I'm back from a police tactical unit. They need an armoured carrier with a lifting shield platform, which carries a team to a building and lifts part of it to an upper window straight ahead. They expect to share an order of 12 a year with neighbouring forces.

**People**
- One driver under armour, with a second way out if the platform blocks the first.
- Six officers in front, 720 kg, and four behind, 480 kg.
- Cover over head height in front, and at least 1.0 m above their feet at the front team's sides and ahead of the rear four.
- Plate to EN 1522 FB4, glass to EN 1063 BR4.
- First step from the ground no higher than 550 mm.

**Lifting**
- Platform floor to at least 3.3 m within 10 s, and within 5° of level all the way.
- The team must come down with engine and battery dead.

**Driving**
- 16 km/h on the level, a 30% ramp fully loaded, and a 10° cross slope with the platform down.
- Lawns and rubble: at most 45 kPa mean ground pressure fully loaded, 250 mm clear under the hull.
- All weathers.

**Fits**
- Their low loader: 2.55 m wide, 6.5 t without riders.
- The platform must come off, because they own attachments for the ISO 24410 loader coupler.
- Electrics are 12 V.

Their garage has a hoist, hand tools and a welder, but no machine tools. Wear parts must be catalogue items, and a mechanic must reach valves and pumps without lifting the cab.

They have budgeted €450,000 each, so we must build it for about €290,000.

Our works is an ordinary heavy fabricator's: turning, milling and boring, welding, press brake and rolls, saws, laser and plasma, and a paint shop. Foundries, forges, moulders, spinners, gear cutters, platers and hydraulic dealers are all within a day's drive.

# The design

**What the loads come to**

I allow 5,900 kg for the machine. Ten riders add 1,200 kg, so the ground carries 7,100 kg, or 70 kN. I estimate the platform at 1,130 kg, which puts 1,850 kg at the arm tips with six riders aboard. That load sets the lift, the levelling and the stability.

**Tracks, because of the lawns**

Four tyres 300 mm wide with 250 mm contact patches would press at 70 kN / 0.3 m² = 230 kPa. Tracks with idlers 1,900 mm apart can meet 45 kPa. At 400 mm wide they give 46 kPa and just fail. The catalogue 457 mm track gives 70 / (2 × 1.9 × 0.457) = 40 kPa.

Each side has two idlers and five bogies on sealed bearings, and a raised sprocket. Four bought rubber torsion half axles, rated 35 kN each, carry the hull. At full reach the platform levers the hull up off the rear pair, so the front pair takes more than the whole sprung weight of 50 kN. I estimate about 30 kN each, still to be tested.

**Arms rather than a scissor lift**

A scissor lift would have to stand on the hull. The fenders are already 990 mm up, so boarding would miss the 550 mm limit, and the team would be behind the machine's own nose. Two radial arms, one each side of the cab, put the platform ahead of it and low enough to step onto.

The pivot is at 1,530 mm and the tilt pin 2,337 mm from it. At the top of the stroke the pin has risen 1,817 mm above the pivot. The floor lies 330 mm above the pin, so it reaches 3,677 mm. At the bottom it is 637 mm above the ground, with a narrow toe step at 461 mm.

**The top of the stroke sizes the cylinders**

Two 70 mm cylinders at 210 bar push with 162 kN.

| Arm position | Lever | Available | Needed |
|---|---|---|---|
| Full reach | 503 mm | 81 kN m | 58 kN m |
| Top | 291 mm | 47 kN m | 39 kN m |

A 60 mm bore would give 35 kN m at the top and stall. At 50 l/min the 650 mm stroke takes 6 s. Tilt needs another 27 l/min, and a 38 cc gear pump at 2,300 rpm delivers 87.

**Keeping the floor level**

Parallel links would level the floor, but the loader attachments need powered tilt anyway. So two tilt cylinders do both jobs, fed by a levelling section in the valve bank. Levelling over the whole lift uses pin distances from 643 to 948 mm, inside the cylinders' 640 to 1,010. They pull with 109 kN on at least 173 mm, about 19 kN m, against some 9 from the load.

Holding valves on the barrels are the brakes. A hand pump in the cab lowers and levels the platform when everything else is dead.

**Driving the sprockets**

A 74 kW diesel turns a tandem piston pump, with one closed loop to each two-speed motor and its 18:1 reducer. The sprocket's pitch radius is 194 mm. A lasting 3.5 kN m therefore gives 18 kN a side, 36 kN in all. The 30% ramp asks 20 kN, plus about 7 for rolling. At 250 rpm the machine does 18 km/h. The motor hides inside the sprocket cage, and an outboard bearing supports its shaft. A turnbuckle swings the whole drive table to tension the track.

**Plate, bar and bought units at twelve a year**

The build price decides the processes. A €30,000 forging die would add €2,500 to each of a year's machines, so there are no special castings or forgings. Hull, towers, arms and track frames are S355 plate, laser-cut, bent and welded, with pivots bored or reamed in line after welding. Standard tube is sawn. Pivot pins are 42CrMo4, turned, induction hardened and ground. Tracks, rollers, half axles, cylinders, motors and valves come from catalogues, which also suits the unit's garage.

**Where the armour goes**

Cab walls and roof are 12 mm and platform walls 8 mm, all wear steel of 450 HB, with 44 mm laminated glass. The platform's front wall is rolled to 2,064 mm radius. It stands 2.04 m above the floor, and the roof rises from there to about 2.4 m in the middle, but hardly at all in the outer corners. A door slides inside the curve, because a hinged one would swing against the building. The platform's side walls reach 1.11 m above its floor, and the rear shield 1.24 m above the rear deck.

The driver enters by the front door. When the arms or platform block it, a rear hatch with a 744 × 474 mm opening, about 445 mm high under its gas spring, is the way out. It swings just above the engine cover, so the air cleaner breathes downward below that cover, and the seat's back ends under the opening.

**Coupler and rear deck**

The coupler follows ISO 24410, 1,140 mm wide. The platform's lip hooks over its bar, two hydraulic pins lock the ledge, and two bolts back them up.

The rear deck hinges at the shield's foot and folds up behind it. Its side bars reach forward under the shield and bear on its lower edge, so no legs or chains are needed.

**Stops, hoses and wiring**

Two emergency stops, one in the cab and one on the platform, work a safety relay. Raised arms cut the machine to creep speed. Once up, they move only while a level switch finds the platform within 5°.

Hoses loop over the lift pivots and run in open-sided clamps down the arms' inner faces, so made-up hoses can be laid in. The platform's leads part at two M12 plugs. The clean-air hose passes close to the exhaust manifold and wears a glass-cloth sleeve.

**Building and servicing it**

1. Weld and bore the hull, then fit the half axles.
2. Lower in engine and pumps, cooler, oil tank, valve bank and battery, then raise the fuel tanks into place from below.
3. Push the finished undercarriages onto their spindles.
4. Lower the furnished cab, then hang and glaze its door and hatch.
5. Pin on cylinders, arms and coupler.
6. Fit the covers, hook on the platform, then bolt on shield and deck.

Two belly covers open under the pumps and beside the valve bank. The rear hood lifts off after two screws and two latches. For work under raised arms, a 770 mm channel lies over the 790 mm of lift rod that shows at full height.

The battery strap is 6 mm thick, because at 3 mm an upward jolt of more than about 1.7 g would leave it bent. Twice the thickness bears four times the load, well over 6 g.

**Check against the brief**

| Target | Verdict |
|---|---|
| Six and four riders | Met in lift force for the six. Overload to be tested. For the four, the rear deck's bars, hinges and shield bolts must still be worked out, jolts included |
| Head cover in front, 1.0 m elsewhere | Front: met for officers up to 1.95 m tall, who stand 2.035 m with 35 mm of boot and 50 mm of helmet. The cover is 2.4 m high in the middle and about 2.05 m in the outer corners, where a wall 200 mm lower would leave their heads bare. The unit must tell us of anyone taller; each further 100 mm adds about 16 kg at the arm tips. Sides and rear: met, 1.11 m and 1.24 m |
| FB4 and BR4 | To be tested. Wear plate has no ballistic certificate |
| Second way out | To be tested: a hatch that ended just above the seat's usual back would clear 384 mm, which is tight in body armour. Ours reaches 90 mm lower, which is all the engine cover allows, and clears 384 + 90 = 474 mm, but only about 445 where the gas spring crosses it. Drivers in full kit must get through it in a trial |
| Step, 550 mm | Met: 461 mm front, 430 mm rear |
| Floor at 3.3 m | Met: 3.68 m |
| 10 s | Met by calculation: 6 s |
| Level within 5° | To be tested. I expect 3.5° |
| Lowering without power | To be tested |
| 16 km/h | Met: the gearing gives 18 km/h, and 7 kN of rolling at 16 km/h takes 31 kW of the engine's 74 |
| 30% ramp | Missed fully loaded. The pull is there, 36 kN against about 27, but at a ramp's foot the rear deck's edge touches the ground above 22%, or above 15% once the rear axles' 31 mm of bump travel has let it down by 130 mm. There the rear four must walk, with the deck folded, and the driver must raise the platform a little. To carry them up, the deck must sit at least 130 mm higher, plus about four times the rear axles' squat, with a step hung on rubber straps below it; the shield must still reach 1.0 m above the deck |
| 10° cross slope | To be tested |
| 45 kPa | Met as a mean: 40 kPa. The toe of the track presses harder at full reach |
| 250 mm clearance | Met: 320 mm under the suspension cranks, about 296 under the belly bolts on the bump stops |
| 2.55 m wide | Met: 2.30 m |
| 6.5 t | Not shown: 5.9 t is an allowance, only 9% under the limit. The parts' masses must be added up before release. To be weighed |
| ISO 24410, 12 V | 12 V met. The coupler needs a trial fit with the unit's attachments |
| Access without lifting the cab | To be tested: the valve bank is reached from beside it |
| Catalogue wear parts | Missed for sprocket pins and sleeves, pivot pins and deck bushes, which we turn ourselves. They must come from track and loader makers' stock lists, and our bores follow those sizes |
| All weathers | Missed so far: the cab still needs a heater, demister and wipers, which the model lacks. Once they are in, to be tested |
| €290,000 | Not costed. Flat plate, bought running gear and no special tooling serve it, but parts and hours have yet to be priced |

Some weak spots stay open:

- At full reach 1,850 kg acts about 1.3 m ahead of the front idlers, 2,400 kg m. Roughly 4,800 kg at 1.1 m behind them holds it down. That is a ratio above two on estimated weights, so a tipping test must confirm it.
- The rear riders' heads show above the shield. The brief asks for 1.0 m there; the unit must say whether that is enough.
- The rear hatch swings only 10 mm above the engine cover, and 5 mm above its screws. Packed snow, ice or rubble there can jam the second way out, so the cover must be swept before each run, and the hatch must also be tried with snow and grit on it. If it jams, the cover must sit lower.
- The hood is 1.5 mm sheet, so the engine is not protected. We have to ask the unit if it wants plate there, which adds weight.
- The track guards hang to 60 mm above the ground and will catch on kerbs, so their lower edge has to be cut higher.
- The shield stands close behind the cooling outlets, so the air's way out past it must be calculated, and cooling needs a hot-day test.

The model that follows does not yet have the higher deck, the stock pins, sleeves and bushes, the track guards' higher edge, or the cab's heater, demister and wipers. The deck holds up its release, and so do the stock parts, because the bores depend on them.

design.py (build123d, millimetres) builds the pieces and their assembly, and ends with product, the parts list, where each made piece names the folder of its shop programs. Its other words: bodies: what moves as one, the first standing still; joins: how the copies of a body hold; joints: a tree, each at 0 in the pose drawn; stops: copies that meet at the end of a range; loops: pins that close a linkage; couples: gears, screws, belts and cables; rolls: how it runs on the floor; cables: drawn only; order: each copy with the way it comes from, and how far; show: about six seconds of the product at work; along: threaded on before the wire is fixed; carries: the load of its use; yearly: how many are made in a year; spec: the ratings, loads, sizes and flows of such a product; drives: what moves each axis; tools: tool points with their payload. Part 1 of 6:

FILE: design.py
import math

from build123d import *


# Armoured track loader with a shielded lifting platform. x runs to the rear, y to the right, z up; the origin lies on the ground between the idlers.
SIDES = (-1, 1)  # left, right
UP, DOWN, AHEAD, ASTERN, LEFT, RIGHT = (0, 0, 1), (0, 0, -1), (-1, 0, 0), (1, 0, 0), (0, -1, 0), (0, 1, 0)
CLEAR = {3: 3.4, 6: 6.6, 8: 9, 10: 11, 12: 13.5, 16: 17.5, 20: 22}  # clearance holes, ISO 273
PITCH = {3: 0.5, 6: 1, 8: 1.25, 10: 1.5, 12: 1.75, 16: 2, 20: 2.5}
CORE = {3: 2.5, 6: 5, 8: 6.8, 10: 8.5, 12: 10.2, 16: 14, 20: 17.5}
BEND_R = {2: 3, 3: 6, 4: 8, 6: 15, 8: 25, 10: 25, 12: 48}  # inside radius by thickness
EDGE, PIVOT_PLAY, END_PLAY, ROUND_TUBE_WALL, HANDLE_BEND = 1, 0.2, 2.5, 10, 1.5  # chamfer of turned pieces, play of hinges across and along their pins, wall, and bend radius in rods
PAD_T, PAD_SQUEEZED, HOSE_HOLE_D, LOOM_HOLE_D, GLAND_D = 3, 2.5, 24, 90, 20  # rubber pads, and holes for grommets and glands

# Track and rollers; v is measured across from the middle of a track
TRACK_Y, TRACK_W, CARCASS, TREAD, PITCH_LINE = 686, 457, 14, 14, 7  # the lugs are evenly spaced on the cords, in the middle of the carcass
LUGS, LUG_H, LUG_ROOT, LUG_TIP, LUG_V = 51, 45, 50, 24, (48, 104)
TREAD_ROOT, TREAD_TIP = 34, 26
IDLER_R, IDLER_X, BOGIE_R, BOGIE_FIRST, BOGIE_PITCH, BOGIE_COUNT = 175, 950, 125, -520, 288, 5
IDLERS = [(x, CARCASS + TREAD + IDLER_R) for x in (-IDLER_X, IDLER_X)]
BOGIES = [(BOGIE_FIRST + k * BOGIE_PITCH, CARCASS + TREAD + BOGIE_R) for k in range(BOGIE_COUNT)]
MID_WHEEL_V, WHEEL_V, HUB_V, HUB_D, HUB_BORE, HUB_RELIEF = 38, (115, 172), 180, 100, 54, (70, 4)
BEARING_BORE, BEARING_D, BEARING_W, BEARING_SHOULDER, BEARING_PRESS, BEARING_SLIP = 40, 80, 28, 58, 0.03, 0.02  # sealed spherical roller bearing BS2-2208, in a P7 seat and on a g6 axle
AXLE_TAP, AXLE_SHORT, AXLE_TUBE_D, AXLE_TUBE_WALL, AXLE_WASHER_D = 34, 0.5, 51, 5, 56  # the axles lie in both beams and end short of their faces

# Track frame, suspension and drive table
BEAM_V, BEAM_T, DECK_Z, DECK_T, DECK_X = 183, 15, 300, 10, (-720, 600)
TORSION = [(-400, 410), (380, 410)]
TORSION_TUBE, TORSION_WALL, TORSION_PLAY, TORSION_LONG, TORSION_BAR, TORSION_TAP = 120, 6, 1, 400, 60, 24
TORSION_BOLTS = [(u, y) for u in (-25, 25) for y in (90, 390)]  # from below
CRANK, CRANK_R, CRANK_T, CRANK_GAP = (-150, -35), (60, 55), 34, 2
SPINDLES = [(x + CRANK[0], z + CRANK[1]) for x, z in TORSION]
SPINDLE_D, SPINDLE_ROOT_R, SPINDLE_COLLAR, SPINDLE_PLAY, WASHER_T, FRAME_BOSS_D, FRAME_BOSS_V, BUSH_L, BUSH_WALL, BUSH_PRESS = 75, 4, 104, 0.05, 8, 110, 205, 40, 2.5, 0.08
SPROCKET, SPROCKET_R, RING_V, RING_T, RING_BORE, DISC_T = (580, 600), 187, 112, 12, 250, 25
TEETH, TOOTH_R, TOOTH_PIN_D, TOOTH_THREAD, TOOTH_PROUD, SLEEVE_D, SLEEVE_BORE, SLEEVE_PLAY = 12, 158, 32, 20, 8, 42, 32.4, 0.25
TABLE_T, TABLE_R, TABLE_BORE, TABLE_BOLT_R, TABLE_NOSE, TABLE_PIVOT = 16, 160, 222, 135, (330, 590), (820, 440)
TABLE_RELIEF = [(*at, CRANK_R[0] + 8) for at in (TORSION[1], (380, 484), (335, 474))]  # passes the rear crank as the table swings 6 degrees each way, for 30 mm of track
MOTOR_D, MOTOR_FLANGE_D, MOTOR_FLANGE_T, MOTOR_L, OUTPUT_D, OUTPUT_BOLTS, OUTPUT_BOLT_R, OUTPUT_SHAFT_D = 220, 305, 14, 290, 200, 8, 70, 50
MOTOR_NECK_D, MOTOR_SLOT, MUD_FLAP_R, MUD_FLAP_T = 190, [(572, 551, 101), (605, 601, 101), (594, 656, 101), (560, 606, 101)], 172, 5  # the slot leaves room for all the travel of suspension and table
STRUT_FOOT, STRUT_TUBE_D, STRUT_LUG_T, STRUT_LUG_L, JAW_W = (-170, 350), 80, 20, 85, 44
GUARD_T, GUARD_GAP, GUARD_BOLTS = 6, 40, IDLERS[:1] + BOGIES[:4]
GUARD_OUTLINE = [(-1105, 60, 150), (555, 60, 70), (555, 300, 60), (225, 655, 130), (-1105, 335, 125)]
BEAM_OUTLINE = [(-1000, 135, 50), (-800, 110, 100), (700, 110, 60), (790, 150, 60), (995, 150, 20), (995, 290, 20), (745, 290, 25), (905, 445, 45), (795, 510, 45), (600, 320, 60),
                (390, 320, 40), (300, 447, 60), (160, 447, 60), (60, 320, 40), (-60, 320, 40), (-120, 408, 50), (-220, 408, 50), (-280, 320, 40),
                (-380, 320, 40), (-480, 447, 60), (-620, 447, 60), (-740, 320, 60), (-1000, 260, 50)]

# Hull
HULL_T, TUB_Y, REAR_X, REAR_Y, BELLY_Z, SHELF_Z = 10, 440, 1600, 600, 340, 480
BELLY_LINE = [(-880, 510), (-850, BELLY_Z), (1190, BELLY_Z), (1470, SHELF_Z), (REAR_X - HULL_T, SHELF_Z)]
FENDER_NOSE, FENDER_KNEE, FENDER_Y, CORNER_X = (-1000, 485), (470, 990), (380, 810), 1400
FENDER_Z = FENDER_KNEE[1]
FENDER_SLOPE = math.atan2(FENDER_KNEE[1] - FENDER_NOSE[1], FENDER_KNEE[0] - FENDER_NOSE[0])
SKIRT_T, SKIRT_H, SKIRT_END, ARCH = 8, 58, 1385, ((740, 922), (1139, SHELF_Z))
SKIRT_NOSE = (25, 450)  # its depth at the nose and the length of the taper, which clears the track on a bump
STEP_BARS, STEP_BAR_L, STEP_BAR_H, STEP_TEETH, FENDER_BOLT = [(-370, y) for y in (640, 720)], 470, (12, 20), 10, (-840, 530)  # measured up the fender's slope
BELLY_HATCHES, BELLY_HATCH, BELLY_LAP, BELLY_COVER_T = (0, 700), (440, 260), 36, 6
PROP_AT, PROP, PROP_WALL, PROP_BOLTS = (875, 745), (770, 65, 65), 6, (-300, 250)
POD_LIP_X, TRAY_T = 1215, 6
TRAY_BOLTS = [(1190, 496), (1190, 746), (1515, 400), (1560, 400)]
POST_Y, POST_W, POST_T, POST_Z = 530, 100, 30, (490, 940)
TOWER_T, TOWER_Y, TOWER_CAP_T = 15, (495, 645), 8
BOX_H, BOX_T, BOX_RIBS, BOX_REAR_RIB, HEEL_RIB_X = 50, 8, (-105, 410), 570, 1060  # a closed box under each tower carries its feet to the tub's side
ARM_SENSOR, SENSOR_D, SENSOR_L, SENSOR_GAP, SENSOR_NUT = (455, 1440), 18, 55, 5, (24, 4)
TOWER_CREST = [(376, 1365, 300), (464, 1568, 80), (560, 1628, 100), (800, 1628, 55)]
TOWER_HEEL = (1094, FENDER_Z)
TOWER_TUBE_X, TOWER_TUBE, TOWER_TUBE_WALL, LIFT_HOSE_HOLE, HOSE_NOTCH_X = 380, 100, 8, (660, 1090), 830
HOOD_Z, HOOD_Y, HOOD_T, HOOD_R, HOOD_REAR, HOOD_SEAM = 1460, 510, 1.5, 60, 1605, (960, 1168)
HOOD_GRIP_AT, HOOD_GRIP, HOOD_GRIP_DEEP = (1370, 385), (190, 45), 32
COVER_T, COVER_SLOT, COVER_SLOT_PITCH, COVER_SLOTS_X = 6, (180, 24), (34, 200), (520, 800)
COVER_SCREWS = [(x, y) for x in (TOWER_TUBE_X, 930) for y in (-300, 300)]
HOOD_SCREWS = [(990, y) for y in (-300, 300)]
HOOD_LATCH_X, HOOD_LATCH_H, HOOD_LATCH_OUT, HOOD_STUD_D, HOOD_STUD_FOOT = 1520, 135, 36, 8, 2

# Power unit and tanks
CRANK_Z, FLYWHEEL_X, MOUNT_X, MOUNT_Y, MOUNT_Z, MOUNT_H, MOUNT_W, ENGINE_FOOT_T = 680, 660, (860, 1240), 335, 580, 50, 160, 14
ENGINE_MOUNTS = [(x, s * MOUNT_Y) for x in MOUNT_X for s in SIDES]
HOUSING_D, HOUSING_PILOT, PUMP_PLATE_T, HOUSING_BOLT_R = 450, 409.6, 20, 428.6 / 2  # SAE J617 no. 3
PUMP_X, PUMP_FACE, PUMP_Y, GEAR_PUMP_X = 180, FLYWHEEL_X - PUMP_PLATE_T, 70, 40
PUMP_PILOT, PUMP_BOLTS = 127, [(s * 181 / 2, CRANK_Z) for s in SIDES]  # SAE J744 C, two bolts
GEAR_PUMP_PILOT, GEAR_PUMP_BOLTS = 101.6, [(s * 146 / 2, CRANK_Z) for s in SIDES]  # SAE J744 B, two bolts
FAN_Z, SHROUD_X, COOLER_X, COOLER_Y, COOLER_Z, COOLER_FEET = 1000, 1403, (1455, 1555), 360, (620, 1380), [(1540, y) for y in (-330, 330)]
BAFFLE_X, BAFFLE_T, BAFFLE_GAP = 1484, 3, 3
CLEANER, CLEANER_SCREWS = (660, 70), [(660, y) for y in (-150, 0)]
AIR_HOSE_D, HEAT_SLEEVE_T = 50, 2
SILENCER_Y, SILENCER_Z, TAIL_PIPE_X, TURBO = 230, 1300, 1340, (1090, 1185)
SILENCER_BOLTS = [(TURBO[0], SILENCER_Y + y) for y in (-105, 105)]
FUEL_X, FUEL_Y, FUEL_T, FUEL_CORNER, FUEL_PORTS, FUEL_SOCKET = (POD_LIP_X, 1587), (443, 799), 3, 195, [(1360, 520), (1420, 520)], (25, 15, 14)  # G 3/8
FILLER, FILLER_D, FILLER_THREAD = (1290, 660), 64, 52
OIL_X, OIL_Y, OIL_H, OIL_T, OIL_FOOT = 265, (150, 410), 350, 3, 45
OIL_PORTS, OIL_SOCKET = [(100, 420), (200, 420)], (60, 45, 22)  # G 1 1/2
OIL_DRAIN, HAND_PUMP_PORT, DRAIN_SOCKET = (-120, 395), (0, 420), (32, 22, 16)  # M22x1.5
OIL_BOLTS = [(s * (OIL_X + 27), y) for s in SIDES for y in (190, 370)]
FILTER, FILTER_HOLE, FILTER_BOLT, FILTER_FLANGE_T = (190, 280), 70, 55, 10
VALVE_X, VALVE_Y, PILOT_BLOCK_L = (-220, 40), (-380, -200), 70
VALVE_BOLTS = [(x, y) for x in (-205, 25) for y in (-395, -185)]
BATTERY_X, BATTERY_Y, BATTERY_H, STRAP_X, STRAP_T, STRAP_GAP, BATTERY_STOP = (-680, -505), 165, 215, -570, 6, 2.5, 16  # the gap keeps the strap's bends off the battery's edges
STRAP_BOLTS = [(STRAP_X, s * (BATTERY_Y + 40)) for s in SIDES]

# Cab
CAB_T, CAB_Y, CAB_ROOF, CAB_REAR, CAB_NOSE, CAB_CREASE, CAB_LEAN, CHEEK_ANGLE = 12, 485, 2070, 300, -878, -640, 7, 25
CAB_FLOOR_T, PAD_H, PAD_D, CAB_BOLTS = 8, 12, 50, [(x, s * 405) for x in (-630, 230) for s in SIDES]
BATTERY_HATCH, FILTER_HATCH, FLOOR_LAP, FLOOR_COVER_T = ((-760, -470), (-225, 225)), ((208, FILTER[1]), 130), 30, 6  # openings in the floor, measured up its slope
FLOOR_UNITS, FLOOR_UNIT_HOLE, FLOOR_UNIT_SCREW = {"Battery isolator": (-560, -330), "Pedal valve": (-560, 330), "Hand pump": (190, -300)}, 60, 65
DOOR_W, DOOR_V, DOOR_LAP, DOOR_WINDOW_V, DOOR_HINGES, DOOR_LATCH_V = 600, (200, 1410), 22, 1090, (380, 1300), 700
GUN_PORT, GUN_PORT_DROP, GUN_PORT_PLAY = (-40, 640), 75, 0.6
PORT_CATCH_R, PORT_CATCH_D, PORT_CATCH_L, PORT_PIN, PORT_TRAVEL, PORT_HOLE, PORT_HOLE_DEEP = 133, 12, 20, 6, 6, 6.5, 4.5
HATCH_W, HATCH_Z, HATCH_HINGES = 800, (1475, 2005), (1690, 1930)  # it swings 5 above the screws of the engine cover
HINGE_OUT, HINGE_RISE, HINGE_T, HINGE_PIN, LATCH_IN, TONGUE_L, TONGUE_PLAY, SWING = 35, 34, 20, 16, 55, 58, 0.6, 90
# Gas springs: rod, tube, length and stroke, the tube's end and the eye's reach. Those of door and hatch go past centre as these shut; their pins are measured from the hinge.
DOOR_SPRING, DECK_SPRING = dict(rod=8, tube=18, long=385, stroke=150, end=212, eye=20), dict(rod=10, tube=22, long=504, stroke=200, end=277, eye=24)
SPRING_EYE_D, SPRING_EYE_T, SPRING_PIN, SPRING_TAP, SPRING_PISTON = 16, 10, 8, 13, (6, 8)
DOOR_SPRING_PINS, DOOR_SPRING_DROP, SPRING_LUG_R, SPRING_LUG_T = [(115, -60), (345, -135)], 52, 12, 12
SEAL_W, SEAL_H, SEAL_PROUD = 6, 8, 2.2  # sponge strip round the openings; the latched door presses in what stands proud
WINDOW, SIDE_WINDOW, SIDE_WINDOW_AT = (300, 490), (600, 130), (-200, 1815)
SURROUND_W, SURROUND_T, GLASS_LAP, GASKET_T, GASKET_SQUEEZE, CLAMP_T, SEAT_T, WINDOW_TAP = 50, 50, 15, 3, 0.5, 6, 20, 22
PEDESTAL_X, PEDESTAL_Y, PEDESTAL, PEDESTAL_H, PEDESTAL_T, LID_T = -600, (-320, 0, 320), 160, 120, 5, 8
LAMP_SCREWS, LID_HOLE = [(45, y) for y in (-30, 30)], (56, 56)
ROOF_BOX = [(250, CAB_ROOF + 2), (250, 2125), (203, 2235), (-80, 2235), (-115, 2177), (-115, CAB_ROOF + 2)]
ROOF_BOX_Y, ROOF_BOX_T, ROOF_BOX_BOLTS, AERIAL_X, AERIAL_Y = 400, 4, [(x, 2200) for x in (-15, 62, 139)], (-15, 62, 139), -350
AIR_CON_BOLTS, AERIAL_HOLE = [(x, y) for x in (-85, 215) for y in (-300, 300)], (190, -365)
AIR_HOLE_AT, AIR_HOLE, AIR_BAFFLE_X, AIR_BAFFLE_Y, AIR_BAFFLE_H, AIR_BAFFLE_T = (150, 140), (100, 260), (50, 240), (-50, 330), 58, 8
SEAT_BOX_X, SEAT_BOX_Y, SEAT_Z, CONSOLE_Z, SEAT_BOX_T = (-400, 60), 240, 815, 950, 8  # the cushion lies 1058 under the ceiling, and the driver's eyes are at the windows
SEAT_BOLTS = [(x, y) for x in (-350, -165) for y in (-180, 180)]
CONSOLE_X, CONSOLE_Y, CONSOLE_W, CONSOLE_H, CONSOLE_T, CONSOLE_FOOT, CONSOLE_OPENING = (-365, 25), 340, 150, 220, 6, 35, (110, 130)
JOYSTICK_X, LAP_BAR_X, STOP_X, RELAY_X = -295, -40, -165, -12
BOARD_X, BOARD, BOARD_HOLES, BOARD_HOLE_D, BOARD_CORNER, STANDOFF_H = -255, (170, 100, 1.6), (160, 90), 3.2, 3, 10
TERMINALS = {"supply": (-62, -50), "lamps": (-20, -50), "roof camera": (-2, -50), "screen": (16, -50), "cameras": (52, -50), "solenoids": (85, -20), "platform": (85, 18),
             "seat": (-58, 50), "lap bar": (-42, 50), "park switch": (-6, 50), "arm sensors": (19, 50), "safety relay": (50, 50)}  # plugs at the board's edge

# Arms, in their own frame: the origin on the lift axis, the arms lowered to carrying height
PIVOT, LIFT_POSE = (590, 1530), 57
TIP, ROD_PIN, TILT_BASE, ARM_TUBE, ARM_TUBE_D = (-2070, -1085), (-1250, -396), (-1600, -420), (-1800, -770), 102
ARM_Y, ARM_W, ARM_T, ARM_FLANGE_T, KNEE_T, ARM_BOSS_D = 570, 96, 10, 8, 10, 90
ARM_KNEE = [(-1353, -76, 200), (-1600, -59, 100), (-1717, -125, 100)]
ARM_THROAT = [(-1600, -620, 200), (-1209, -467, 80), (-1102, -324, 40)]
ARM_OUTLINE = [(66, 73, 55), *ARM_KNEE, (-2063, -647, 300), (-2150, -1160, 60), (-2020, -1160, 60), *ARM_THROAT, (66, -55, 55)]
KNEE_OUTLINE = [(-962, -46), *((x + 2, z - 10, r) for x, z, r in ARM_KNEE), (-1985, -550, 20), (-1722, -760, 20), *((x - 2, z + 10, r) for x, z, r in ARM_THROAT), (-962, -110, 30)]
ARM_TOP_LINE = [(-60, 52), (-1700, -125), (-2054, -651), (-2108, -985)]
ARM_BOTTOM_LINE, ARM_SHIN_LINE = [(-1060, -304), (-60, -74)], [(-1935, -1035), (-1606, -612), (-1340, -508)]
HOSE_CLAMPS, HOSE_SIZES, HOSE_PITCH, CLAMP_H, CLAMP_W, CLAMP_EAR, CLAMP_BOLT = [(-600, -90), (-1000, -170), (-1400, -250)], (20, 20, 20, 8), 24, 27, 20, 10, 62
KNEE_BOLT, DOUBLER_D, SHIM_D, SHIM_T, SHIM_PLAY = (-1505, -98), 110, 62, 3, 0.5  # the shims are made up to suit the weldments
TILT_EAR_Y, EAR_T = 400, 15
BIG_PIN, SMALL_PIN, PIN_PLAY, CUT_PLAY, PIN_SPIGOT, PIN_FLANGE_D, PIN_FLANGE_T, KEEPER_R = 50, 40, 0.04, 0.3, 30, 104, 10, 37
BIG_PIN_L, ROD_PIN_L, TILT_PIN_L, BASE_PIN_L = 150, 116, 104, 228

# Cylinders: bore, rod, barrel, closed length, stroke, barrel's end, base eye's width and pin
LIFT_BASE, TILT_Y, ROD_EYE_W, EYE_D = (430, 1035), 463, 72, 80
LIFT_CYLINDER = dict(bore=70, rod=45, tube=82, closed=1060, stroke=650, end=880, eye=116, pin=BIG_PIN)
TILT_CYLINDER = dict(bore=70, rod=40, tube=82, closed=640, stroke=370, end=560, eye=94, pin=SMALL_PIN)

# Coupler and platform, in their own frame: the origin on the tilt axis
COUPLER_X, COUPLER_T, COUPLER_W, COUPLER_Z, COUPLER_BAR, COUPLER_TUBE, COUPLER_TUBE_WALL, COUPLER_TUBE_Z = -175, 12, 1140, (-62, 340), 25, 70, 6, 125  # loader coupler after ISO 24410
COUPLER_BACK = COUPLER_X + COUPLER_T
TILT_PIN, EAR_Y, EAR_HEEL_X, HEEL_PLAY = (-20, 230), (418.5, 507.5, 632.5), (-150, -70), 0.5
LOCK_X, LOCK_Y, LOCK_PIN, LOCK_TIP, LOCK_STROKE, LOCK_FLANGE_T, LOCK_SLOT = -110, 410, 30, 25, 60, 14, (32, 76)
LEDGE_Z, LEDGE_L, LEDGE_SLOPE, LIP_L, LIP_ANGLE, MOUNT_TOP = -85, 125, 15, 85, 45, 370
LOCK_BOLTS = [(y, z) for y in (-55, 55) for z in (-45, 45)]
SAFETY_BOLTS, HARNESS_HOLES, LEVEL_SWITCH = [(y, 200) for y in (-130, 130)], [(y, 20) for y in (-270, 270)], (-390, 70)
WALL_R, WALL_T, WALL_FRONT, PLATFORM_Y, SKIRT_Z, WALL_TOP, ROOF_EAVE = 2064, 8, -1000, 1150, -130, 2370, 20
WALL_CENTRE, WALL_INNER = WALL_FRONT + WALL_R, WALL_R - WALL_T
WALL_HALF = math.asin((PLATFORM_Y - WALL_T) / WALL_INNER)
WALL_CORNER = WALL_CENTRE - WALL_INNER * math.cos(WALL_HALF)
SIDE_WALL_Z, SIDE_WALL_STEP = 1440, (170, 80)
FLOOR_Z, FLOOR_T, WING_X, WING_Y, SILL, SILL_END, JOIST_Y, JOIST_T, CROSS_TUBE = 330, 6, 650, 660, (70, 180, 4), 530, (-520, -200, 200, 520), 10, (50, 100, 4)
CORNER_POST, CORNER_POST_WALL = 50, 4
DOORWAY_HALF, SLIDE, SLIDER_HALF, SLIDER_R, GUIDE_T, GUIDE_R, DOORWAY_TOP = 9.2, 18.4, 10.4, 2030, 15, 1955, 2105  # angles about the wall's centre
ROLLER_D, ROLLER_W, ROLLER_STUD, ROLLER_STUD_L, ROLLER_THREAD_L, ROLLER_SPACER_T, ROLLER_ANGLE = 35, 18, 16, 32.5, 17, 12, 8  # stud track roller KR35
SLOT_PLAY, GUIDE_PLAY, BUFFER_L, CATCH_ANGLE, CATCH_OUT, CATCH_T, CATCH_HOLE, INDEX_THREAD_L, INDEX_TRAVEL = (0.6, 2.4), 4, 40, 7, 44, 20, 16, 33, 12
TOP_ROLLER_PLAY, TOP_ROLLER_SET = 1, 4  # the top roller is set to its guide after welding, in an upright slot
LAP_STRIP, LAP_STRIP_Z, LAP_PLAY = (30, 12), (385, 2060), 2  # they close the gap between door and wall
WINDOW_ANGLE, WINDOW_Z, CAMERA_Z, CAMERA_OUT, LEAD_ANGLE, LEAD_Z = 18.4, 1700, 2040, 165, 31, 2070
STOP_STATION, FLOOR_HOLE, JOIST_HOLE, GUSSET_X, DOOR_GRIP = (-400, 1250), (-420, 1030), (-350, 170), (60, 480), (-7.5, 1300)
RIDER_X, RIDER_GRIP_Z, ANCHOR_Z, ANCHOR_R = (-500, -290, -80), 1000, 720, 30  # a grip and an eye for each rider's lanyard, on both side walls

# Rear shield and deck
SHIELD_X, SHIELD_T, SHIELD_Y, SHIELD_Z, SHIELD_BOLT_Z, SHIELD_SPACER_D = 1740, 8, 610, (450, 1670), (648, 845), 60
STEP_Z, STEP_X, STEP_T, STEP_TUBE, STEP_TUBE_WALL, STEP_BAR_T, STEP_PIVOT, STEP_LUG_T, STEP_PLAY = 430, (1770, 2690), 5, 40, 3, 20, (1800, 408), 20, 1.2
STEP_BUSH_D, STEP_SPIGOT_D, STEP_NOTCH, HAND_SLOT = 40, 32, (65, 50), (140, 32)
DECK_SPRING_PINS, SPRING_POST_D, SPRING_POST_L = [(405, -5), (55, -75)], 20, 32  # from the pivot, on the deck and on the lug
SHIELD_BAR, SHIELD_BAR_BOLTS = (60, 12), [(y, 488) for y in (-400, 0, 400)]
SHIELD_HANDLE_Z, SHIELD_RAIL_Z, CAB_HANDLE_AT, DECK_FOLD = 1130, 1580, (410, 1160), 91.9
SHIELD_RIB, SHIELD_RIB_TOP, DECK_CATCH_Z, DECK_CATCH_HOLE = 50, 980, 710, 14
HANDLE, CAB_HANDLE, GRAB_RAIL = (250, 65, 16), (400, 120, 20), (1040, 70, 25)  # length, stand-off, rod


# Outlines and features that many pieces share


def rounded(corners):
    """A closed outline through corners (u, v), or (u, v, radius) where the corner is rounded."""
    runs = []
    for before, here, after in zip([corners[-1], *corners[:-1]], corners, [*corners[1:], corners[0]]):
        at = Vector(*here[:2])
        back, on = ((Vector(*p[:2]) - at).normalized() for p in (before, after))
        radius, half = (*here, 0)[2], math.radians(back.get_angle(on) / 2)
        cut = radius / math.tan(half)
        runs.append((at + back * cut, at + (back + on).normalized() * (radius / math.sin(half) - radius), at + on * cut))
    edges = []
    for (start, middle, end), (following, _, _) in zip(runs, [*runs[1:], runs[0]]):
        if (end - start).length > 1e-6:
            edges.append(Edge.make_three_point_arc(start, middle, end))
        if (following - end).length > 1e-6:
            edges.append(Edge.make_line(end, following))
    face = Face(Wire(edges))
    return face if face.normal_at().Z > 0 else -face


def beside(line, distance):
    """The corners of a line that runs this far to the left of another."""
    points = [Vector(*p[:2]) for p in line]
    lefts = [Vector(0, 0, 1).cross(b - a).normalized() for a, b in zip(points, points[1:])]
    moved = [p + (a + b) * (distance / (1 + a.dot(b))) for p, a, b in zip(points, [lefts[0], *lefts], [*lefts, lefts[-1]])]
    return [(p.X, p.Y) for p in moved]


def folded(line, thickness, radius):
    """The section of a bent sheet: one face runs through line, the metal lies to its left, and radius is inside each bend."""
    turns = [0, *((b[0] - a[0]) * (c[1] - b[1]) - (b[1] - a[1]) * (c[0] - b[0]) for a, b, c in zip(line, line[1:], line[2:])), 0]
    near = [(*p[:2], bool(turn) * (radius + thickness * (turn > 0))) for p, turn in zip(line, turns)]
    far = [(*p, bool(turn) * (radius + thickness * (turn < 0))) for p, turn in zip(beside(line, thickness), turns)]
    return rounded(near + far[::-1])


def belt_path(wheels):
    """For wheels (u, v, radius) in counter-clockwise order: the angles at which a taut band meets and leaves each."""
    leaves = [math.atan2(b[1] - a[1], b[0] - a[0]) - math.acos((a[2] - b[2]) / math.dist(a[:2], b[:2])) for a, b in zip(wheels, [*wheels[1:], wheels[0]])]
    return [(meets, meets + (left - meets) % math.tau) for meets, left in zip([leaves[-1], *leaves[:-1]], leaves)]


def rim(wheel, angle):
    return (wheel[0] + wheel[2] * math.cos(angle), wheel[1] + wheel[2] * math.sin(angle))


def wrapped(*wheels):
    """The outline of a taut band round circles (u, v, radius), in counter-clockwise order."""
    arcs = [Edge.make_three_point_arc(rim(w, a), rim(w, (a + b) / 2), rim(w, b)) for w, (a, b) in zip(wheels, belt_path(wheels))]
    return Face(Wire([e for a, b in zip(arcs, [*arcs[1:], arcs[0]]) for e in (a, Edge.make_line(a @ 1, b @ 0))]))


def oblong(us, vs, radius=0):
    return rounded([(us[0], vs[0], radius), (us[1], vs[0], radius), (us[1], vs[1], radius), (us[0], vs[1], radius)])


def ring_of(count, radius, centre=(0, 0), start=0):
    return [rim((*centre, radius), math.radians(start + 360 * k / count)) for k in range(count)]


def holes(d, *centres):
    with Locations(*centres):
        Circle(d / 2, mode=Mode.SUBTRACT)


def block(xs, ys, zs, radius=0, mode=Mode.ADD):
    (x0, x1), (y0, y1), (z0, z1) = sorted(xs), sorted(ys), sorted(zs)
    box = Solid.make_box(x1 - x0, y1 - y0, z1 - z0, Plane((x0, y0, z0)))
    add(box.fillet(radius, box.edges()) if radius else box, mode=mode)


def drum(d, start, end, radius=0, mode=Mode.ADD):
    axis = Vector(end) - Vector(start)
    barrel = Solid.make_cylinder(d / 2, axis.length, Plane(start, z_dir=axis))
    add(barrel.fillet(radius, barrel.edges().filter_by(GeomType.CIRCLE)) if radius else barrel, mode=mode)


def bores(d, mouths, way, depth):
    for mouth in mouths:
        drum(d, mouth, Vector(mouth) + Vector(way) * depth, mode=Mode.SUBTRACT)


def turn(*profile, mode=Mode.ADD):
    """Revolves a half section (radius, z) about z."""
    revolve(Plane.XZ * rounded(list(profile)), Axis.Z, mode=mode)


def hexagon(across, z0, z1, at=(0, 0), mode=Mode.ADD):
    extrude(Pos(*at, z0) * rounded(ring_of(6, across / math.sqrt(3))), amount=z1 - z0, mode=mode)


def blind_tap(d, depth, *mouths, pitch=None):
    """Blind tapped holes at these places, whose z points out of the piece."""
    core = d - pitch if pitch else CORE[d]
    foot = depth + 2 * (pitch or PITCH[d])
    hole = Solid.revolve(Plane.XZ * rounded([(0, 0), (d / 2, 0), (d / 2, -depth), (core / 2, -depth), (core / 2, -foot), (0, -foot - 0.3 * core)]), 360, Axis.Z)
    add([mouth * hole for mouth in mouths], mode=Mode.SUBTRACT)


def drill_point(d, depth):
    """What a drill takes away under z = 0."""
    return Solid.revolve(Plane.XZ * rounded([(0, 0), (d / 2, 0), (d / 2, -depth), (0, -depth - 0.3 * d)]), 360, Axis.Z)


def facing(point, way, x_dir=None):
    """A place whose z points this way: for a screw, out of the work."""
    return Location(Plane(point, x_dir, way) if x_dir else Plane(point, z_dir=way))


def fender_z(x, above=0):
    """Height of the sloping fender's top, or of a plane that far above it."""
    return FENDER_NOSE[1] + (x - FENDER_NOSE[0]) * math.tan(FENDER_SLOPE) + above / math.cos(FENDER_SLOPE)


def cab_floor_z(x):
    return fender_z(x, PAD_H + CAB_FLOOR_T)


SLOPE = Pos(0, 0, fender_z(0)) * Rot(0, -math.degrees(FENDER_SLOPE), 0)  # on the fenders, x up the slope
CAB_FLOOR = SLOPE * Pos(0, 0, PAD_H + CAB_FLOOR_T)
FENDER_LINE = [(REAR_X, FENDER_Z), FENDER_KNEE, FENDER_NOSE]
FENDER_UNDER = beside(FENDER_LINE, HULL_T)
TUB_FLOOR, SHELF_TOP, TUB_INNER, HOOD_UNDER = BELLY_Z + HULL_T, SHELF_Z + HULL_T, TUB_Y - HULL_T, HOOD_Z - HOOD_T


# Undercarriage

TRACK_WHEELS = [(*SPROCKET, SPROCKET_R), *((x, z, IDLER_R) for x, z in IDLERS)]
SPROCKET_WRAP = sum(belt_path(TRACK_WHEELS)[0]) / 2  # a lug stands here, in the middle of the wrap
TOOTH_PLACES = ring_of(TEETH, TOOTH_R, start=math.degrees(SPROCKET_WRAP) + 180 / TEETH)
TABLE_V = BEAM_V + BEAM_T
TABLE_OUT = TABLE_V + TABLE_T
STRUT_ANGLE = math.atan2(TABLE_NOSE[1] - STRUT_FOOT[1], TABLE_NOSE[0] - STRUT_FOOT[0])
STRUT_EYES = [rim((*STRUT_FOOT, STRUT_LUG_L), STRUT_ANGLE), rim((*TABLE_NOSE, -STRUT_LUG_L), STRUT_ANGLE)]
CRANK_Y = TUB_Y + CRANK_GAP
SPINDLE_SEAT = TRACK_Y - FRAME_BOSS_V - 0.5 - CRANK_Y  # from the crank's inner face to the frame's
SPINDLE_L = SPINDLE_SEAT + 2 * FRAME_BOSS_V + 1


def make_track():
    with BuildPart() as track:
        cords = wrapped(*((x, z, r + PITCH_LINE) for x, z, r in TRACK_WHEELS)).outer_wire()
        first = cords.param_at_point(rim((*SPROCKET, SPROCKET_R + PITCH_LINE), SPROCKET_WRAP))
        spots = [(cords @ (s := (first + k / (2 * LUGS)) % 1), cords % s) for k in range(2 * LUGS)]
        spots = [Pos(at) * Rot(0, 0, math.degrees(math.atan2(way.Y, way.X))) * Pos(0, PITCH_LINE) for at, way in spots]
        with BuildSketch(Plane.XZ):  # carcass and tread bars
            add(wrapped(*((x, z, r + CARCASS) for x, z, r in TRACK_WHEELS)))
            bar = rounded([(-TREAD_ROOT / 2, 3 - CARCASS), (-TREAD_TIP / 2, -CARCASS - TREAD), (TREAD_TIP / 2, -CARCASS - TREAD), (TREAD_ROOT / 2, 3 - CARCASS)])
            add([at * bar for at in spots])
            add(wrapped(*TRACK_WHEELS), mode=Mode.SUBTRACT)
        extrude(amount=TRACK_W / 2, both=True)
        lug = rounded([(-LUG_ROOT / 2, -3), (LUG_ROOT / 2, -3), (LUG_TIP / 2, LUG_H), (-LUG_TIP / 2, LUG_H)])
        with BuildSketch(*(Plane.XZ.offset(s * sum(LUG_V) / 2) for s in SIDES)):  # two rows of drive lugs
            add([at * lug for at in spots[::2]])
        extrude(amount=(LUG_V[1] - LUG_V[0]) / 2, both=True)
    return track.part


def roller(r, bolts):
    """Three rubber-tyred wheels on one hub, with a bearing seat at each end."""
    hub, (a, b), dish, seat, floor = HUB_D / 2, WHEEL_V, r - 32, (BEARING_D - BEARING_PRESS) / 2, HUB_V - BEARING_W
    half = [(r, MID_WHEEL_V, 5), (dish, MID_WHEEL_V), (dish - 8, 10), (hub, 10), (hub, a + 18), (dish - 8, a + 18), (dish, a), (r, a, 5), (r, b, 5), (dish, b), (dish - 5, b - 10),
            (hub + 8, b - 10), (hub, HUB_V), (seat, HUB_V), (seat, floor), (HUB_RELIEF[0] / 2, floor), (HUB_RELIEF[0] / 2, floor - HUB_RELIEF[1]), (HUB_BORE / 2, floor - HUB_RELIEF[1])]
    with BuildPart() as wheels:
        turn(*half, *((p[0], -p[1], *p[2:]) for p in half[::-1]))
        with BuildSketch(*(Plane.XY.offset(s * (b - 8)) for s in SIDES)):  # wheel bolts
            with PolarLocations(dish - 20, bolts):
                RegularPolygon(9, 6)
        extrude(amount=5, both=True)
    return wheels.part


def make_idler_roller():
    return roller(IDLER_R, 8)


def make_bogie_roller():
    return roller(BOGIE_R, 4)


def sleeve(outside, inside, z0, z1, edge=0):
    """A plain ring about z, with its four edges chamfered if edge is given."""
    with BuildPart() as ring:
        with BuildSketch(Plane.XY.offset(z0)):
            Circle(outside / 2)
            holes(inside, (0, 0))
        extrude(amount=z1 - z0)
        if edge:
            chamfer(ring.edges().filter_by(GeomType.CIRCLE), edge)
    return ring.part


def make_roller_bearing_inner():
    with BuildPart() as ring:
        add(sleeve(BEARING_SHOULDER, BEARING_BORE, -BEARING_W / 2, BEARING_W / 2, 0.5))
        add(sleeve(BEARING_SHOULDER + 10, BEARING_BORE, -5, 5))  # the rollers
    return ring.part


def make_roller_bearing_outer():
    with BuildPart() as ring:
        add(sleeve(BEARING_D, BEARING_SHOULDER + 0.1, -BEARING_W / 2, BEARING_W / 2, 0.5))
        Cylinder(BEARING_SHOULDER / 2 + 5.05, 10.1, mode=Mode.SUBTRACT)
    return ring.part


def make_bearing_spacer():
    return sleeve(AXLE_TUBE_D, BEARING_BORE + CUT_PLAY, 0, BEAM_V - HUB_V)


def make_axle_tube():
    """The axle's bolts clamp it between the bearings' inner rings."""
    return sleeve(AXLE_TUBE_D, AXLE_TUBE_D - 2 * AXLE_TUBE_WALL, BEARING_W - HUB_V, HUB_V - BEARING_W)


def make_roller_axle():
    end, r = TABLE_V - AXLE_SHORT, (BEARING_BORE - BEARING_SLIP) / 2
    half = [(r, end - 2 * EDGE), (r - 2 * EDGE, end), (0, end)]
    with BuildPart() as axle:
        turn(*half, *((r, -z) for r, z in half[::-1]))
        blind_tap(16, AXLE_TAP, *(facing((0, 0, s * end), (0, 0, s)) for s in SIDES))
    return axle.part


def make_axle_washer():
    return sleeve(AXLE_WASHER_D, CLEAR[16], 0, WASHER_T)


def make_track_beam():
    with BuildPart() as beam:
        with BuildSketch(Plane.XZ):
            add(rounded(BEAM_OUTLINE))
            holes(BEARING_BORE, *IDLERS, *BOGIES)
            holes(FRAME_BOSS_D + CUT_PLAY, *SPINDLES)
            holes(CLEAR[20], TABLE_PIVOT)
        extrude(amount=BEAM_T / 2, both=True)
    return beam.part


def make_track_deck():
    with BuildPart() as deck:
        with BuildSketch(Plane.XY.offset(DECK_Z)):
            add(oblong(DECK_X, (-BEAM_V, BEAM_V)))
            with Locations((-300, 0), (270, 0)):  # mud falls through here
                SlotOverall(480, 140, mode=Mode.SUBTRACT)
        extrude(amount=DECK_T)
    return deck.part


def make_frame_tube():
    return sleeve(STRUT_TUBE_D, STRUT_TUBE_D - 2 * ROUND_TUBE_WALL, -BEAM_V, BEAM_V)


def make_frame_boss():
    return sleeve(FRAME_BOSS_D, SPINDLE_D + 2 * BUSH_WALL, 0, BUSH_L, EDGE)


def make_spindle_bush():
    return sleeve(SPINDLE_D + 2 * BUSH_WALL + BUSH_PRESS, SPINDLE_D, 0, BUSH_L, 0.5)


def make_table_plate():
    with BuildPart() as plate:
        with BuildSketch(Plane.XZ):
            add(wrapped((*TABLE_NOSE, 50), (520, 385, 40), (*TABLE_PIVOT, 50), (*SPROCKET, TABLE_R)))
            add(wrapped(*TABLE_RELIEF), mode=Mode.SUBTRACT)
            holes(TABLE_BORE, SPROCKET)
            holes(16, *ring_of(6, TABLE_BOLT_R, SPROCKET))
            holes(CLEAR[20], TABLE_PIVOT)
        extrude(amount=TABLE_T / 2, both=True)
    return plate.part


def make_table_tube():
    return sleeve(STRUT_TUBE_D, STRUT_TUBE_D - 2 * ROUND_TUBE_WALL, -TABLE_V, TABLE_V)


def make_strut_lug():
    with BuildPart() as lug:
        with BuildSketch(Plane.XZ):
            add(wrapped((0, 0, STRUT_TUBE_D / 2 + 20), (STRUT_LUG_L, 0, 32)))
            holes(STRUT_TUBE_D + CUT_PLAY, (0, 0))
            holes(CLEAR[20], (STRUT_LUG_L, 0))
        extrude(amount=STRUT_LUG_T / 2, both=True)
    return lug.part


def make_turnbuckle():
    long = math.dist(*STRUT_EYES)
    with BuildPart() as buckle:
        drum(30, (55, 0, 0), (long - 55, 0, 0))
        drum(48, (60, 0, 0), (long - 140, 0, 0), 3)
        with BuildSketch(Plane.YZ.offset(long - 141)):  # lock nut
            RegularPolygon(23, 6, major_radius=False)
        extrude(amount=24)
        for x, way in ((0, 1), (long, -1)):  # jaws
            block((x - way * 24, x + way * 62), (-JAW_W / 2, JAW_W / 2), (-22, 22), 6)
            block((x - way * 30, x + way * 48), (-STRUT_LUG_T / 2 - 0.2, STRUT_LUG_T / 2 + 0.2), (-30, 30), mode=Mode.SUBTRACT)
            bores(CLEAR[20], [(x, -JAW_W, 0)], RIGHT, 2 * JAW_W)
    return buckle.part


def make_track_motor():
    """The fixed part: port block, brake housing and reducer. z = 0 is the flange's seat."""
    with BuildPart() as motor:
        turn((0, -50), (MOTOR_NECK_D / 2, -50, 8), (MOTOR_NECK_D / 2, -MOTOR_FLANGE_T), (MOTOR_FLANGE_D / 2, -MOTOR_FLANGE_T, 3), (MOTOR_FLANGE_D / 2, 0), (MOTOR_D / 2, 0), (MOTOR_D / 2, 110), (100, 116), (100, 170),
             (MOTOR_D / 2, 176), (MOTOR_D / 2, MOTOR_L, 8), (50, MOTOR_L), (50, MOTOR_L - 80), (0, MOTOR_L - 80))
        block((-68, 68), (-68, 68), (-100, -45), 8)
        for at in ring_of(8, 55, start=22.5):  # through bolts
            hexagon(17, -108, -99, at)
        bores(27, [(-68, y, -75) for y in (-35, 35)], ASTERN, 16)  # main ports, G 3/4
        bores(CLEAR[16], [(*at, 0) for at in ring_of(6, TABLE_BOLT_R)], DOWN, MOTOR_FLANGE_T)
    return motor.part


def make_mud_flap():
    """Sits tight on the motor's neck and covers the slot in the tub's side."""
    return sleeve(2 * MUD_FLAP_R, MOTOR_NECK_D - 1, 0, MUD_FLAP_T)


def make_track_motor_output():
    seat = TABLE_OUT + RING_V
    with BuildPart() as output:
        turn((0, MOTOR_L - 79.8), (49.95, MOTOR_L - 79.8), (49.95, MOTOR_L + 2), (OUTPUT_D / 2, MOTOR_L + 2), (OUTPUT_D / 2, seat, 2), (OUTPUT_SHAFT_D / 2, seat),
             (OUTPUT_SHAFT_D / 2, 2 * TABLE_OUT + 4, 1.5), (0, 2 * TABLE_OUT + 4))
        bores(16, [(*at, seat) for at in ring_of(OUTPUT_BOLTS, OUTPUT_BOLT_R)], DOWN, 28)
    return output.part


def make_outboard_bearing():
    """Round flange housing with a closed cap. z = 0 is the flange's seat."""
    with BuildPart() as housing:
        turn((35.05, -36), (60, -36, 4), (60, -10), (MOTOR_D / 2, -10, 1), (MOTOR_D / 2, 0), (MOTOR_FLANGE_D / 2, 0), (MOTOR_FLANGE_D / 2, MOTOR_FLANGE_T, 3), (60, MOTOR_FLANGE_T),
             (50, MOTOR_FLANGE_T + 7), (0, MOTOR_FLANGE_T + 7), (0, 8), (30, 8), (30, 0.1), (35.05, 0.1))
        bores(CLEAR[16], [(*at, 0) for at in ring_of(6, TABLE_BOLT_R)], UP, MOTOR_FLANGE_T)
    return housing.part


def make_outboard_bearing_inner():
    return sleeve(70, OUTPUT_SHAFT_D - 0.02, -38, 0, 0.5)


def make_sprocket_disc():
    with BuildPart() as disc:
        with BuildSketch(Plane.XZ):
            Circle(SPROCKET_R)
            holes(OUTPUT_SHAFT_D + CUT_PLAY, (0, 0))
            holes(CLEAR[16], *ring_of(OUTPUT_BOLTS, OUTPUT_BOLT_R))
            holes(TOOTH_PIN_D, *TOOTH_PLACES)
        extrude(amount=DISC_T / 2, both=True)
    return disc.part


def make_sprocket_ring():
    with BuildPart() as ring:
        with BuildSketch(Plane.XZ):
            Circle(SPROCKET_R)
            holes(RING_BORE, (0, 0))
            holes(CLEAR[TOOTH_THREAD], *TOOTH_PLACES)
        extrude(amount=RING_T / 2, both=True)
    return ring.part


STUD_L, STUD_THREAD = 40, 34


def make_sprocket_pin():
    """Bright h9 bar. It passes through the disc at its full thickness and is welded behind it; its stud takes a lock nut behind the ring."""
    top, foot, r, bar = RING_V + DISC_T + TOOTH_PROUD, -RING_V - STUD_L, TOOTH_THREAD / 2, TOOTH_PIN_D / 2
    with BuildPart() as pin:
        turn((0, foot), (r - EDGE, foot), (r, foot + EDGE), (r, -RING_V), (bar, -RING_V), (bar, top - EDGE), (bar - EDGE, top), (0, top))
    return pin.part


def make_sprocket_sleeve():
    return sleeve(SLEEVE_D, SLEEVE_BORE, SLEEVE_PLAY - RING_V, RING_V - SLEEVE_PLAY, EDGE)


def make_track_guard():
    with BuildPart() as guard:
        with BuildSketch(Plane.XZ):
            add(rounded(GUARD_OUTLINE))
            holes(CLEAR[16], *GUARD_BOLTS)
        extrude(amount=GUARD_T / 2, both=True)
    return guard.part


def make_guard_spacer():
    return sleeve(AXLE_WASHER_D, CLEAR[16], 0, GUARD_GAP, EDGE)


def box_tube(w, h, wall, z0, z1):
    """Hollow section along z, w along x."""
    with BuildPart() as tube:
        with BuildSketch(Plane.XY.offset(z0)):
            RectangleRounded(w, h, 2 * wall)
            RectangleRounded(w - 2 * wall, h - 2 * wall, wall, mode=Mode.SUBTRACT)
        extrude(amount=z1 - z0)
    return tube.part


def make_torsion_tube():
    with BuildPart() as tube:
        add(box_tube(TORSION_TUBE, TORSION_TUBE, TORSION_WALL, -TUB_INNER, TUB_INNER))
        bores(CLEAR[16], [(u, -TORSION_TUBE / 2, s * y) for u, y in TORSION_BOLTS for s in SIDES], RIGHT, TORSION_WALL)
    return tube.part


TORSION_FOOT = TORSION_WALL - TORSION_TUBE / 2


def make_torsion_axle():
    """The half axle's square case, with its bar and rubber cords inside. Bolts draw it down onto the floor of the hull's tube."""
    side = TORSION_TUBE - 2 * TORSION_WALL - TORSION_PLAY
    with BuildPart() as case:
        with BuildSketch(Plane.XZ.offset(-TUB_Y)):
            add(oblong((-side / 2, side / 2), (TORSION_FOOT, TORSION_FOOT + side), 10))
        extrude(amount=TORSION_LONG)
        chamfer(case.faces().sort_by(Axis.Y)[0].edges(), 3)
        bores(TORSION_BAR, [(0, TUB_Y, 0)], LEFT, 30)
        bores(16, [(u, y, TORSION_FOOT) for u, y in TORSION_BOLTS], UP, TORSION_TAP)
    return case.part


CRANK_L = math.hypot(*CRANK)


def make_torsion_crank():
    """The half axle's forged crank, along x, and its spindle. The collar stands clear of the spindle's rounded root."""
    r, recess = (SPINDLE_D - SPINDLE_PLAY) / 2, SPINDLE_D / 2 + SPINDLE_ROOT_R + 1
    with BuildPart() as spindle:
        turn((0, CRANK_T - 1), (SPINDLE_COLLAR / 2, CRANK_T - 1), (SPINDLE_COLLAR / 2, SPINDLE_SEAT), (recess, SPINDLE_SEAT), (recess, CRANK_T), (r, CRANK_T, SPINDLE_ROOT_R),
             (r, SPINDLE_L - 2 * EDGE), (r - 2 * EDGE, SPINDLE_L), (0, SPINDLE_L))
        blind_tap(16, AXLE_TAP, Pos(0, 0, SPINDLE_L))
    with BuildPart() as crank:
        extrude(wrapped((0, 0, CRANK_R[0]), (CRANK_L, 0, CRANK_R[1])), amount=CRANK_T, dir=UP)
        drum(TORSION_BAR, (0, 0, -CRANK_GAP - 30), (0, 0, 0))
        add(Pos(CRANK_L, 0, 0) * spindle.part)
    return crank.part


def make_spindle_washer():
    return sleeve(SPINDLE_COLLAR, CLEAR[16], 0, WASHER_T)


# Hull

KEEPER_ANGLE = 45
TRAY_HOLES = [(x, s * y) for s in SIDES for x, y in TRAY_BOLTS]
CORNER_RUN = FENDER_Y[1] - REAR_Y - SKIRT_T * math.sqrt(0.5)
CORNER_END = (CORNER_X + CORNER_RUN, FENDER_Y[1] - CORNER_RUN)
HOOD_CORNER = (HOOD_REAR - HOOD_R, HOOD_Y - HOOD_R, HOOD_Z - HOOD_R)
BELLY_BOLTS = [(u * (BELLY_HATCH[0] + BELLY_LAP) / 2, v * (BELLY_HATCH[1] + BELLY_LAP) / 2) for u in (-1, 0, 1) for v in SIDES]


def keeper(pin):
    """Where the screw that keeps a pin stands."""
    return rim((*pin, KEEPER_R), math.radians(KEEPER_ANGLE))


def make_belly_plate():
    with BuildPart() as belly:
        with BuildSketch(Plane.XZ):
            add(folded(BELLY_LINE, HULL_T, BEND_R[HULL_T]))
        extrude(amount=TUB_INNER, both=True)
        bores(10, [(*at, TUB_FLOOR) for at in OIL_BOLTS + VALVE_BOLTS + STRAP_BOLTS], DOWN, HULL_T)
        bores(10, [(x, y, SHELF_TOP) for x, y in TRAY_HOLES if abs(y) < TUB_INNER], DOWN, HULL_T)
        bores(CLEAR[10], [(*at, SHELF_TOP) for at in COOLER_FEET], DOWN, HULL_T)
        bores(CLEAR[16], [(x + u, s * y, TUB_FLOOR) for x, _ in TORSION for u, y in TORSION_BOLTS for s in SIDES], DOWN, HULL_T)
        with BuildSketch(Plane.XY.offset(BELLY_Z)):
            with Locations(*((x, 0) for x in BELLY_HATCHES)):
                RectangleRounded(*BELLY_HATCH, 30)
                with Locations(*BELLY_BOLTS):
                    Circle(5)
        extrude(amount=HULL_T, mode=Mode.SUBTRACT)
        bores(30, [(x, 0, TUB_FLOOR) for x in (-760, 1060)], DOWN, HULL_T)  # drains
    return belly.part


def make_belly_cover():
    with BuildPart() as cover:
        with BuildSketch():
            RectangleRounded(*(size + 2 * BELLY_LAP for size in BELLY_HATCH), 18)
            holes(CLEAR[10], *BELLY_BOLTS)
        extrude(amount=-BELLY_COVER_T)
    return cover.part


def make_tub_side():
    r, bore = BEND_R[HULL_T], TORSION_TUBE - 2 * TORSION_WALL
    nose, toe, heel, shelf, tail = BELLY_LINE
    with BuildPart() as side:
        with BuildSketch(Plane.XZ):
            add(rounded([(nose[0], fender_z(nose[0], -HULL_T)), (*toe, r + HULL_T), (*heel, r + HULL_T), (*shelf, r), tail, (tail[0], FENDER_Z - HULL_T), (*FENDER_UNDER[1], r)]))
            with Locations(*TORSION):
                RectangleRounded(bore, bore, TORSION_WALL, mode=Mode.SUBTRACT)
            holes(40, *FUEL_PORTS)
            add(wrapped(*MOTOR_SLOT), mode=Mode.SUBTRACT)  # the motor's port block looks through here
        extrude(amount=HULL_T / 2, both=True)
    return side.part


def make_rear_plate():
    with BuildPart() as plate:
        with BuildSketch(Plane.YZ.offset(REAR_X - HULL_T)):
            add(oblong((-REAR_Y, REAR_Y), (SHELF_Z, FENDER_Z - HULL_T)))
            with Locations((0, 780)), GridLocations(360, 45, 2, 7):  # cooling air leaves here
                SlotOverall(320, 22, mode=Mode.SUBTRACT)
        extrude(amount=HULL_T)
    return plate.part


def make_bumper_post():
    with BuildPart() as post:
        with BuildSketch(Plane.YZ.offset(REAR_X)):
            add(oblong((-POST_W / 2, POST_W / 2), POST_Z, 12))
            holes(20, *((0, z) for z in SHIELD_BOLT_Z))
        extrude(amount=POST_T)
    return post.part

def fender(side):
    with BuildPart() as plate:
        with BuildSketch(Plane.XZ.offset(-FENDER_Y[1])):
            add(folded(FENDER_LINE, HULL_T, BEND_R[HULL_T]))
        extrude(amount=FENDER_Y[1] - FENDER_Y[0])
        with BuildSketch(Plane.XY.offset(FENDER_Z)):
            add(rounded([(CORNER_X, FENDER_Y[1]), CORNER_END, (CORNER_END[0], FENDER_Y[1])]))
            with Locations(FILLER):
                Circle(FILLER_D / 2 + 4)
            with Locations((HOOD_LATCH_X, HOOD_Y + HOOD_LATCH_OUT)):
                Circle(3)
        extrude(amount=-HULL_T, mode=Mode.SUBTRACT)
        with Locations(*(SLOPE * Pos(x, y) for x, y in CAB_BOLTS if y > 0)):  # room for the tips of the cab's bolts
            Cylinder(CLEAR[12] / 2, 3 * HULL_T, mode=Mode.SUBTRACT)
        with Locations(SLOPE * Pos(*FENDER_BOLT)):
            Cylinder(6, 3 * HULL_T, mode=Mode.SUBTRACT)
        if side < 0:
            mirror(about=Plane.XZ, mode=Mode.REPLACE)
        else:
            bores(10, [(PROP_AT[0] + x, PROP_AT[1], FENDER_Z) for x in PROP_BOLTS], DOWN, HULL_T)
    return plate.part


def make_left_fender():
    return fender(-1)


def make_right_fender():
    return fender(1)


def make_step_bar():
    """Serrated, and welded on edge to the fender."""
    pitch, (root, tip) = STEP_BAR_L / STEP_TEETH, STEP_BAR_H
    teeth = [(STEP_BAR_L / 2 - k * pitch / 2, tip, 4) if k % 2 else (STEP_BAR_L / 2 - k * pitch / 2, root) for k in range(2 * STEP_TEETH + 1)]
    with BuildPart() as bar:
        with BuildSketch(Plane.XZ):
            add(rounded([(-STEP_BAR_L / 2, 0), (STEP_BAR_L / 2, 0), *teeth]))
        extrude(amount=SKIRT_T / 2, both=True)
    return bar.part


def make_arm_prop():
    """For work under the raised arms it is laid over a lift rod, between barrel and eye."""
    long, wide, high = PROP
    with BuildPart() as prop:
        block((-long / 2, long / 2), (-wide / 2, wide / 2), (0, high))
        block((-long / 2, long / 2), (PROP_WALL - wide / 2, wide / 2 - PROP_WALL), (PROP_WALL, high), mode=Mode.SUBTRACT)
        bores(CLEAR[10], [(x, 0, 0) for x in PROP_BOLTS], UP, PROP_WALL)
    return prop.part


def under_slope(along, depth):
    """A place (x, z) this far up the fender's slope and this deep under the fender."""
    at = (SLOPE * Pos(along, 0, -HULL_T - depth)).position
    return (at.X, at.Z)


def make_fender_skirt():
    (_, top), knee, nose = FENDER_UNDER
    (_, foot), low_knee, _ = beside(FENDER_LINE, HULL_T + SKIRT_H)
    start = FENDER_NOSE[0] / math.cos(FENDER_SLOPE)
    with BuildPart() as skirt:
        with BuildSketch(Plane.XZ):
            add(rounded([nose, (*under_slope(start, SKIRT_NOSE[0]), 15), (*under_slope(start + SKIRT_NOSE[1], SKIRT_H), 200), (*low_knee, 200), (SKIRT_END, foot), (SKIRT_END, top), (*knee, BEND_R[HULL_T])]))
        extrude(amount=SKIRT_T / 2, both=True)
    return skirt.part


def corner_guard(side):
    (x0, z0), (x1, z1) = ARCH
    with BuildPart() as guard:
        with BuildSketch(Plane.XY.offset(SHELF_Z)):
            add(folded([CORNER_END, (CORNER_X, FENDER_Y[1]), (x0, FENDER_Y[1])], SKIRT_T, BEND_R[SKIRT_T]))
        extrude(amount=FENDER_Z - HULL_T - SHELF_Z)
        with BuildSketch(Plane.XZ.offset(-FENDER_Y[1])):  # the arch over the track, and room for the skirt
            add(rounded([(x0 - 20, z1), (x1, z1), (x0, z0), (SKIRT_END, z0), (SKIRT_END, FENDER_Z), (x0 - 20, FENDER_Z)]))
        extrude(amount=SKIRT_T, mode=Mode.SUBTRACT)
        if side < 0:
            mirror(about=Plane.XZ, mode=Mode.REPLACE)
    return guard.part


def make_left_corner_guard():
    return corner_guard(-1)


def make_right_corner_guard():
    return corner_guard(1)


POD_Y, POD_W = (TUB_Y + FENDER_Y[1] - SKIRT_T) / 2, FENDER_Y[1] - SKIRT_T - TUB_Y


def make_pod_front():
    (x0, z0), (x1, z1) = ARCH
    top = FENDER_Z - HULL_T - HULL_T * (x1 - x0) / math.dist(*ARCH)
    with BuildPart() as front:
        with BuildSketch(Plane.XZ):
            add(folded([(x0 + (top - z0) * (x1 - x0) / (z1 - z0), top), ARCH[1], (POD_LIP_X, SHELF_Z)], HULL_T, BEND_R[HULL_T]))
        extrude(amount=POD_W / 2, both=True)
        bores(10, [(x, y - POD_Y, SHELF_Z) for x, y in TRAY_BOLTS[:2]], UP, HULL_T)
    return front.part


def make_pod_tray():
    with BuildPart() as tray:
        with BuildSketch():
            add(rounded([(1160, TUB_Y + 2, 8), (1485, TUB_Y + 2, 8), (1485, 375, 8), (REAR_X, 375, 8), (REAR_X, 608, 8), (CORNER_X, FENDER_Y[1] - 2, 8), (1160, FENDER_Y[1] - 2, 8)]))
            holes(CLEAR[10], *TRAY_BOLTS)
        extrude(amount=TRAY_T / 2, both=True)
    return tray.part


ARCH_SLOPE = (ARCH[0][1] - ARCH[1][1]) / (ARCH[1][0] - ARCH[0][0])
BOX_TOE, BOX_KNEE = BOX_RIBS[0] - TOWER_T / 2, beside(FENDER_LINE, HULL_T + BOX_H)[1]


def on_arch(z):
    return (ARCH[0][0] + (ARCH[0][1] - z) / ARCH_SLOPE, z)


def make_tower_rib():
    """z = 0 is the fender's top."""
    with BuildPart() as rib:
        with BuildSketch(Plane.YZ):
            add(oblong((TUB_Y, TOWER_Y[1] - HULL_T), (-HULL_T - BOX_H, -HULL_T)))
        extrude(amount=TOWER_T / 2, both=True)
    return rib.part


def make_tower_box_web():
    with BuildPart() as web:
        with BuildSketch(Plane.XZ):
            add(rounded([under_slope(BOX_TOE, 0), under_slope(BOX_TOE, BOX_H), (*BOX_KNEE, BEND_R[BOX_T] + BOX_T), on_arch(BOX_KNEE[1]), on_arch(FENDER_Z - HULL_T), (*FENDER_UNDER[1], BEND_R[HULL_T])]))
        extrude(amount=HULL_T / 2, both=True)
    return web.part


def make_tower_box_floor():
    with BuildPart() as floor:
        with BuildSketch(Plane.XZ):
            add(folded([on_arch(BOX_KNEE[1]), BOX_KNEE, under_slope(BOX_TOE, BOX_H)], BOX_T, BEND_R[BOX_T]))
        extrude(amount=(TOWER_Y[1] - TUB_Y) / 2, both=True)
    return floor.part
